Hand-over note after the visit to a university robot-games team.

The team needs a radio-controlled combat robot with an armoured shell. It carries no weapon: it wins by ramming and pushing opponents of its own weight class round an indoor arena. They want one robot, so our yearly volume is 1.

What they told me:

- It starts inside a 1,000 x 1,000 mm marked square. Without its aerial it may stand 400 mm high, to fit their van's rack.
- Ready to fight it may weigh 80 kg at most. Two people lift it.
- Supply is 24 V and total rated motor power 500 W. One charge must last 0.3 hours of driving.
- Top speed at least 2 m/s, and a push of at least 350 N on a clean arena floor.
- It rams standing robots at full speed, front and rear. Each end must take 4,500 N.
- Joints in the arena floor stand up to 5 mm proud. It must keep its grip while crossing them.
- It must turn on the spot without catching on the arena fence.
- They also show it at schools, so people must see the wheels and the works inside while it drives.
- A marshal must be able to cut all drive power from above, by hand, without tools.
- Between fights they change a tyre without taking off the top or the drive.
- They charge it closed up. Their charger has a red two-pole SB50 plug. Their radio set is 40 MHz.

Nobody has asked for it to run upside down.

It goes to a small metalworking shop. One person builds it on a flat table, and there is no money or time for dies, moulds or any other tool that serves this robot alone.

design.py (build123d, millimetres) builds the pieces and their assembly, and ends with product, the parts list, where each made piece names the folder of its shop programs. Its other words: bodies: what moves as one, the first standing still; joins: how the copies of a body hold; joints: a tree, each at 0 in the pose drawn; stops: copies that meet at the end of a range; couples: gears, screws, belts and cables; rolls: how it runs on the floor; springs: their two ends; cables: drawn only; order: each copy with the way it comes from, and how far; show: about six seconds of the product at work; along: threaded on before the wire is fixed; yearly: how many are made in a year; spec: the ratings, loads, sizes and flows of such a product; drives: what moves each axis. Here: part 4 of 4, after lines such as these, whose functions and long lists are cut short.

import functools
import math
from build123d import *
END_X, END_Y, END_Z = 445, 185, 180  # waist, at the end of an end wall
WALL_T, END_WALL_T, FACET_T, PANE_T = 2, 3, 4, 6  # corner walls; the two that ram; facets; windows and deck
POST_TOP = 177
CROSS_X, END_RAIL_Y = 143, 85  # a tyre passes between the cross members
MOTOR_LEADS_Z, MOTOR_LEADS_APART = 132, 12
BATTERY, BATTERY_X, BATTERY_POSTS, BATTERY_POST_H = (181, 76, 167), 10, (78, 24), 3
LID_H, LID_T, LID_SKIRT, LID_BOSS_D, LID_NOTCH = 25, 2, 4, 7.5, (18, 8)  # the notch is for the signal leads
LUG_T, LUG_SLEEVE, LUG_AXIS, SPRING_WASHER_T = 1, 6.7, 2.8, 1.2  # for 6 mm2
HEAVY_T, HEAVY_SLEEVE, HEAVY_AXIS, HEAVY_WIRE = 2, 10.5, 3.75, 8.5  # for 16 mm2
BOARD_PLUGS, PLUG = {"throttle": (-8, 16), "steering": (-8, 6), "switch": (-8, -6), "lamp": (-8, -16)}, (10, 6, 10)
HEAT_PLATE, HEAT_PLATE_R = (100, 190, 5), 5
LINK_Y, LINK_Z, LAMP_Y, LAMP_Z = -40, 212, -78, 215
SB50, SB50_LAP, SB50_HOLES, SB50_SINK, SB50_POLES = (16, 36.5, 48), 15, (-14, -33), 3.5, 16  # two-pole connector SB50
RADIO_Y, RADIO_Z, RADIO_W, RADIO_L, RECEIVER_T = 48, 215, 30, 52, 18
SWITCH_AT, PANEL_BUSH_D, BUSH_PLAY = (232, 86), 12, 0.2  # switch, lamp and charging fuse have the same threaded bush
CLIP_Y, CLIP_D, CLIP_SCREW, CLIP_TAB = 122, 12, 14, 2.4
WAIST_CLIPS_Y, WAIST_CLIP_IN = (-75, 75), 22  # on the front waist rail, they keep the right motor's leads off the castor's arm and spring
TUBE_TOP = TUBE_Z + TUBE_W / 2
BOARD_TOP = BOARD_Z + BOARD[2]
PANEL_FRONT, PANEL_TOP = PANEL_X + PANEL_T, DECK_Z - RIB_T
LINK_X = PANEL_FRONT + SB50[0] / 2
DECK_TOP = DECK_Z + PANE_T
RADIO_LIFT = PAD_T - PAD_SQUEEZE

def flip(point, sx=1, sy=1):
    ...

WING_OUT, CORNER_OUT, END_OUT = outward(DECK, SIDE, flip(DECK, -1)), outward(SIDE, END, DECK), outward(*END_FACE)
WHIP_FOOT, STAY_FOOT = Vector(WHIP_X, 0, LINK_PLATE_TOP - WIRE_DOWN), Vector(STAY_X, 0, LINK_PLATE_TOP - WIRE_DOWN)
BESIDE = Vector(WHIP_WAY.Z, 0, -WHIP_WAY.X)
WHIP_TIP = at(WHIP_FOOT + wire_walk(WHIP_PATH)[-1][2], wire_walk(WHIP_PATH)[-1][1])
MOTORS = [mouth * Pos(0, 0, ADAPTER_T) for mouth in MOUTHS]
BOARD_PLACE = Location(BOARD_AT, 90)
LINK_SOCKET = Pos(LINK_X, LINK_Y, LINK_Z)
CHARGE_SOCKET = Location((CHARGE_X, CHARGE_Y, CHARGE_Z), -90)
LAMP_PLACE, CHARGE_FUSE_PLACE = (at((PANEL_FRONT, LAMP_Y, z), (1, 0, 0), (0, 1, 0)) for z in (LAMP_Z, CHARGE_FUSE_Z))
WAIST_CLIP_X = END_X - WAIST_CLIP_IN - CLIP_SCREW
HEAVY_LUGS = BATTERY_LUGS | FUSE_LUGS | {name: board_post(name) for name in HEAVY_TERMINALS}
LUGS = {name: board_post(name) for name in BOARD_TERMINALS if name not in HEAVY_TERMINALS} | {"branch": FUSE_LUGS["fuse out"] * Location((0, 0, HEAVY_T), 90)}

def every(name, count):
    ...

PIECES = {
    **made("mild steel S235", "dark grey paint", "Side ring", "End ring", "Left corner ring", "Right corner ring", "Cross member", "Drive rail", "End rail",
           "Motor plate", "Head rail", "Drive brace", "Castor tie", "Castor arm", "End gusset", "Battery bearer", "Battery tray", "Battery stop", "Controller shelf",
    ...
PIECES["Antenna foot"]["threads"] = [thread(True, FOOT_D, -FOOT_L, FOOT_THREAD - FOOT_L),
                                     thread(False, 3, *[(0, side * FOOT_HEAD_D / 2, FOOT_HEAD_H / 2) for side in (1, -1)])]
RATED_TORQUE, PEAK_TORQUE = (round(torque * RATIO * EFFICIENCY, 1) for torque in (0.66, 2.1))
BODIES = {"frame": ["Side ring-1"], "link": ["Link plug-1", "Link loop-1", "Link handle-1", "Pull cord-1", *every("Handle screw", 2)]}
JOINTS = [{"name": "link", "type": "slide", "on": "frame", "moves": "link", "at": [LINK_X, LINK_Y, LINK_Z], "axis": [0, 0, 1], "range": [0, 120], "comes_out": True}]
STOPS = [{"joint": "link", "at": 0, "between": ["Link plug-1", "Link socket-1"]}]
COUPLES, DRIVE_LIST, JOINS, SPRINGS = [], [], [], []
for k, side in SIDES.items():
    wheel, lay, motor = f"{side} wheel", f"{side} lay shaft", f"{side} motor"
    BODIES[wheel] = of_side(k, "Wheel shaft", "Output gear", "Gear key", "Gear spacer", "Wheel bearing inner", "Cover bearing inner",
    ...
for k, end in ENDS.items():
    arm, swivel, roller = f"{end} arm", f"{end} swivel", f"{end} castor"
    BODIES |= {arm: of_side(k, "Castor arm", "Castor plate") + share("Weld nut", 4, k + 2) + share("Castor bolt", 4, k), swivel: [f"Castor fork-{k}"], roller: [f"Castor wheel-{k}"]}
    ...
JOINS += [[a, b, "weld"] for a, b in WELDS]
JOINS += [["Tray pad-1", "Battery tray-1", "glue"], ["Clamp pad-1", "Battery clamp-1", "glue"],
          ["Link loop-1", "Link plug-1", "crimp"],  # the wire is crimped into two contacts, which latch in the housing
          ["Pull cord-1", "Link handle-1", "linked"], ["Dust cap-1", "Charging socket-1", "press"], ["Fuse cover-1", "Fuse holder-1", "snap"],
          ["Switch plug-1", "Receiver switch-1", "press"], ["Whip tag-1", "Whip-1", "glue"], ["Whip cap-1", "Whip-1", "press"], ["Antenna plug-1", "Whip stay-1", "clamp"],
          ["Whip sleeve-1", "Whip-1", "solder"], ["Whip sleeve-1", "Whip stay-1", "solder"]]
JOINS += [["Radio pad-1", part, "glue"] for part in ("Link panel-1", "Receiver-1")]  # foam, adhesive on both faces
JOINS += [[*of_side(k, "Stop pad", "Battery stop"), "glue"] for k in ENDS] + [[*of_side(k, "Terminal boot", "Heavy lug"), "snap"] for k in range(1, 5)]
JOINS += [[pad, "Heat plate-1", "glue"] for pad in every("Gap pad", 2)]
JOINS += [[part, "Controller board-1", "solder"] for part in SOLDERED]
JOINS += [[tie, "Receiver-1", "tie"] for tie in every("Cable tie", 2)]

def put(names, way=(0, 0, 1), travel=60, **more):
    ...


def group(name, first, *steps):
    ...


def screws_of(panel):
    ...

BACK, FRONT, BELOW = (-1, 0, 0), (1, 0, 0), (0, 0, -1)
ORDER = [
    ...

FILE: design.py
    group("antenna", "Whip-1", put("Whip stay-1", BESIDE, 20), {"put": ["Whip sleeve-1"], "along": "Whip-1"}, {"put": ["Whip tag-1"], "along": "Whip-1"},
          put("Whip cap-1", Plane(WHIP_TIP).z_dir, 20)),
    group("deck", "Deck-1", put("Link plate-1", travel=20), put(every("Antenna foot", 2), travel=30), put(every("Foot nut", 2), BELOW, 20),
          put("@antenna", travel=40), put(every("Foot screw", 2), (0, 1, 0), 20), put("Antenna plug-1", BELOW, 20), put("Receiver switch-1", travel=40), put("Switch nut-1", BELOW, 30),
          put("Switch plug-1", BELOW, 20)),  # both plugs are pushed on while the deck is held over the frame; their leads have 400 mm to spare
    put("@deck"), put(screws_of("deck"), travel=30), put(screws_of("left wing"), WING_OUT, 30), put(screws_of("right wing"), flip(WING_OUT, 1, -1), 30),
    put("Dust cap-1"),
    group("link", "Link plug-1", put("Link loop-1", travel=20), put("Link handle-1", FRONT, 40), put(every("Handle screw", 2), BACK, 30),
          {"put": ["Pull cord-1"], "in_place": "tied"}), put("@link", travel=120),
]


def lead(d, colour, *points):
    return {"d": d, "finish": f"{colour} plastic", "through": [["frame", list(Vector(p)), list(Vector(way).normalized())] for p, way in points]}


def out_of(lug):
    place, mouth = (HEAVY_LUGS[lug], Pos(22, 0, HEAVY_AXIS)) if lug in HEAVY_LUGS else (LUGS[lug], Pos(18, 0, LUG_AXIS))
    return (place * mouth).position, Plane(place).x_dir


def into(lug):
    return out_of(lug)[0], -out_of(lug)[1]


def pole(socket, side, way):
    return (socket * Pos(0, side * SB50_POLES / 2, SB50_LAP / 2 - SB50[2] + 4)).position, (0, 0, way)


def motor_lead(k, side):
    return (MOTORS[k] * Pos(44, side * MOTOR_LEADS_APART / 2, MOTOR_LEADS_Z)).position, (0, 0, 1)


def into_plug(name, lane, pin=0):
    """A signal lead's way from over the lid, round its edge and through its notch, to a plug on the board."""
    (x, y), edge, board = BOARD_PLUGS[name], HEAT_PLATE[0] / 2, Plane(BOARD_PLACE * Pos(0, 0, BOARD_TOP))
    way = [((edge - 6, lane, LID_H + 5 - lane / 2), 1, 0), ((edge + 13, lane, LID_H / 2 + 4), 0, -1), ((edge - 1, lane, 4), -1, 0),
           ((x + 9, y, PLUG[2] + 9 - pin), -1, 0), ((x + pin, y, PLUG[2]), 0, -1)]
    return [(board.from_local_coords(point), board.x_dir * across + board.z_dir * up) for point, across, up in way]


def coil(centre, radius, first, second, advance, quarters):
    """Spare lead, wound from the way first toward second."""
    spokes = [Vector(first), Vector(second), -Vector(first), -Vector(second)]
    return [(Vector(centre) + spokes[k % 4] * radius + Vector(advance) * k / 4, spokes[(k + 1) % 4]) for k in range(quarters + 1)]


def fuse_tab(side, way):
    return (CHARGE_FUSE_PLACE * Pos(3.5 * side, 0, -39)).position, (way, 0, 0)


RECEIVER_X, SWITCH_PLUG_Z = PANEL_FRONT + RADIO_LIFT + RECEIVER_T / 2, DECK_TOP - 31
RADIO_TOP, RADIO_LOW = RADIO_Z + RADIO_L / 2, RADIO_Z - RADIO_L / 2
CLIP_Z, WAIST_CLIP_Z = (seat + (CLIP_D + CLIP_TAB) / 2 for seat in (TUBE_TOP, POST_TOP))
RISE, FALL, LEFT = (0, 0, 1), (0, 0, -1), (0, 1, 0)

# Rails:
#   24 V, 26 A rated and 80 A peak: two 12 V batteries in series > 80 A fuse > removable link > controller, in silicone wire of 16 mm2 with 85 A lugs.
#     The link is the stop: pulled out, it cuts both drives.
#   24 V, 5 A, for charging: from behind the 80 A fuse > 15 A fuse > red socket > the board's charge terminal, in wire of 4 mm2.
#   12 V, 0.1 A, for the gate drivers, and 5 V, 30 mA, for the microcontroller and the sensors: regulators on the controller board.
#   5 V, 30 mA, for the radio: 0.2 A fuse on the board > switch plug > receiver switch > the middle wires of the servo leads > receiver.
# Loads and inputs:
#   Right and left motor, 13 A rated and 40 A peak each: one H-bridge each, two 6 mm2 leads to its terminals A and B. No brakes, no encoders.
#   Power lamp, 15 mA: the board's lamp plug. Receiver: two servo leads to the throttle and steering plugs, one lead to the antenna.
CABLES = [
    lead(HEAVY_WIRE, "red", out_of("right minus"), into("left plus")),
    lead(HEAVY_WIRE, "red", out_of("right plus"), ((145, -29, 252), (1, 0.55, 0.9)), ((178, -9, 270), (1, 0.45, 0)), into("fuse in")),
    lead(HEAVY_WIRE, "red", out_of("fuse out"), ((218, -23, 139), (0.54, -1, 0)), ((LINK_X, -48, 168), RISE), pole(LINK_SOCKET, -1, 1)),
    lead(HEAVY_WIRE, "red", pole(LINK_SOCKET, 1, -1), ((234, -2, 146), (0.1, 1, 0)), ((255, 58, 125), (0.8, 0.35, -0.8)), into("plus")),
    lead(HEAVY_WIRE, "black", out_of("left minus"), ((150, 60, 190), (0.3, -0.1, -1)), ((205, 52, 120), (1, 0, -0.5)), into("minus")),
    lead(4.5, "red", out_of("branch"), ((172, -52, 186), (-0.6, -1, -0.1)), fuse_tab(1, 1)),
    lead(4.5, "red", fuse_tab(-1, -1), ((162, -115, 184), (0, -1, 0.1)), ((158, -215, 212), (0, -1, 0)), pole(CHARGE_SOCKET, 1, 1)),
    lead(4.5, "black", pole(CHARGE_SOCKET, -1, -1), ((146, -215, 212), (0.1, 1, -0.1)), ((178, -90, 125), (0.1, 1, -0.6)), ((195, 40, 78), (0.5, 1, 0)), into("charge")),
    *[lead(5, colour, motor_lead(0, side), ((312 + 3 * side, -194 - 5 * side, 182), (1, 0.65, 0)),
           *[((WAIST_CLIP_X + 2.6 * side, y, WAIST_CLIP_Z), LEFT) for y in (WAIST_CLIPS_Y[0] - 14, WAIST_CLIPS_Y[1] + 14)],
           ((398 + 4 * side, out_of(name)[0].Y - 8, 130), (-0.2, 0.3, -1)), into(name))
      for side, colour, name in ((-1, "red", "right A"), (1, "yellow", "right B"))],
    *[lead(5, colour, motor_lead(1, side), ((-250, 195 + 6 * side, 172), (0.6, -1, 0)), ((-215, 140 + 4 * side, 105), (0.5, -0.3, -1)),
           *[((x, CLIP_Y + 2.6 * side, CLIP_Z), FRONT) for x in (-CROSS_X - 14, -CROSS_X + 14, BATTERY_X - 14, BATTERY_X + 14)], into(name))
      for side, colour, name in ((-1, "red", "left A"), (1, "yellow", "left B"))],
    *[lead(1.5, colour, ((PANEL_FRONT - 39, LAMP_Y + 2.4 * side, LAMP_Z), BACK), ((172 + 2 * side, -55, LAMP_Z), LEFT), ((190 + 2 * side, 90, 150), (0.6, 1, -0.5)),
           *into_plug("lamp", -7 - side, 2.5 * side)) for side, colour in ((1, "red"), (-1, "black"))],
    *[lead(2.5, "blue", ((RECEIVER_X, y, RADIO_LOW), FALL), ((265 - 2 * lane, 130, 118), (0.1, 1, -0.2)), *into_plug(name, lane))
      for name, y, lane in (("throttle", RADIO_Y + 5, 6), ("steering", RADIO_Y - 5, 2))],
    *[lead(1.5, "red", ((SWITCH_AT[0] + 2.5 * side, SWITCH_AT[1], SWITCH_PLUG_Z), FALL), ((228 + 2 * side, 112, 150), (-0.3, 0.3, -1)),
           *coil((215, 160, 114), 36 + 2 * side, BACK, LEFT, (0, 0, -5), 4), *into_plug("switch", -3 + side, 2.5 * side)) for side in (1, -1)],
    lead(1.5, "blue", ((RECEIVER_X, RADIO_Y - 10, RADIO_TOP), RISE), ((252, 46, 250), (1, 0.4, -0.6)),
         *coil((258, 22, 226), 28, LEFT, FALL, (4, 0, 0), 10), (STAY_FOOT - Vector(0, 0, 7), RISE)),
]

product = {
    "name": "K.A.S.A.P. combat robot",
    "yearly": 1,
    "pieces": PIECES,
    "bodies": BODIES,
    "joins": JOINS,
    "joints": JOINTS,
    "stops": STOPS,
    "springs": SPRINGS,
    "couples": COUPLES,
    "drives": DRIVE_LIST,
    "rolls": {"along": [1, 0, 0], "wheels": [["right wheel", "Tyre-1"], ["left wheel", "Tyre-2"], ["front castor", "Castor wheel-1"], ["rear castor", "Castor wheel-2"]]},
    "cables": CABLES,
    "order": ORDER,
    "show": [{"move": {"link": 70}, "seconds": 0.4}, {"move": {"link": 0}, "seconds": 0.5}, {"light": True, "seconds": 0.3},  # the link switches it on
             {"move": {"roll": 900}, "seconds": 1.3},  # it rams
             {"move": {"front swivel": 180, "rear swivel": -180}, "seconds": 0.4}, {"move": {"roll": 0}, "seconds": 1.4},  # backs off
             {"move": {"front swivel": 0, "rear swivel": 0}, "seconds": 0.4}, {"move": {"roll": 900}, "seconds": 1.2}],  # and rams again
    "spec": {"grams": 60000,
             "size": [2 * (END_X + END_WALL_T), None, None], "volts": 24, "watts": 500, "run_hours": 0.3,
             "loads": [{"joint": "right wheel", "newton_metres": PEAK_TORQUE},  # at the current limit
                       {"on": "End wall-1", "newtons": 4500, "way": [-1, 0, 0]}]},  # it rams a standing robot of its class at full speed: 90 J in 20 mm
}
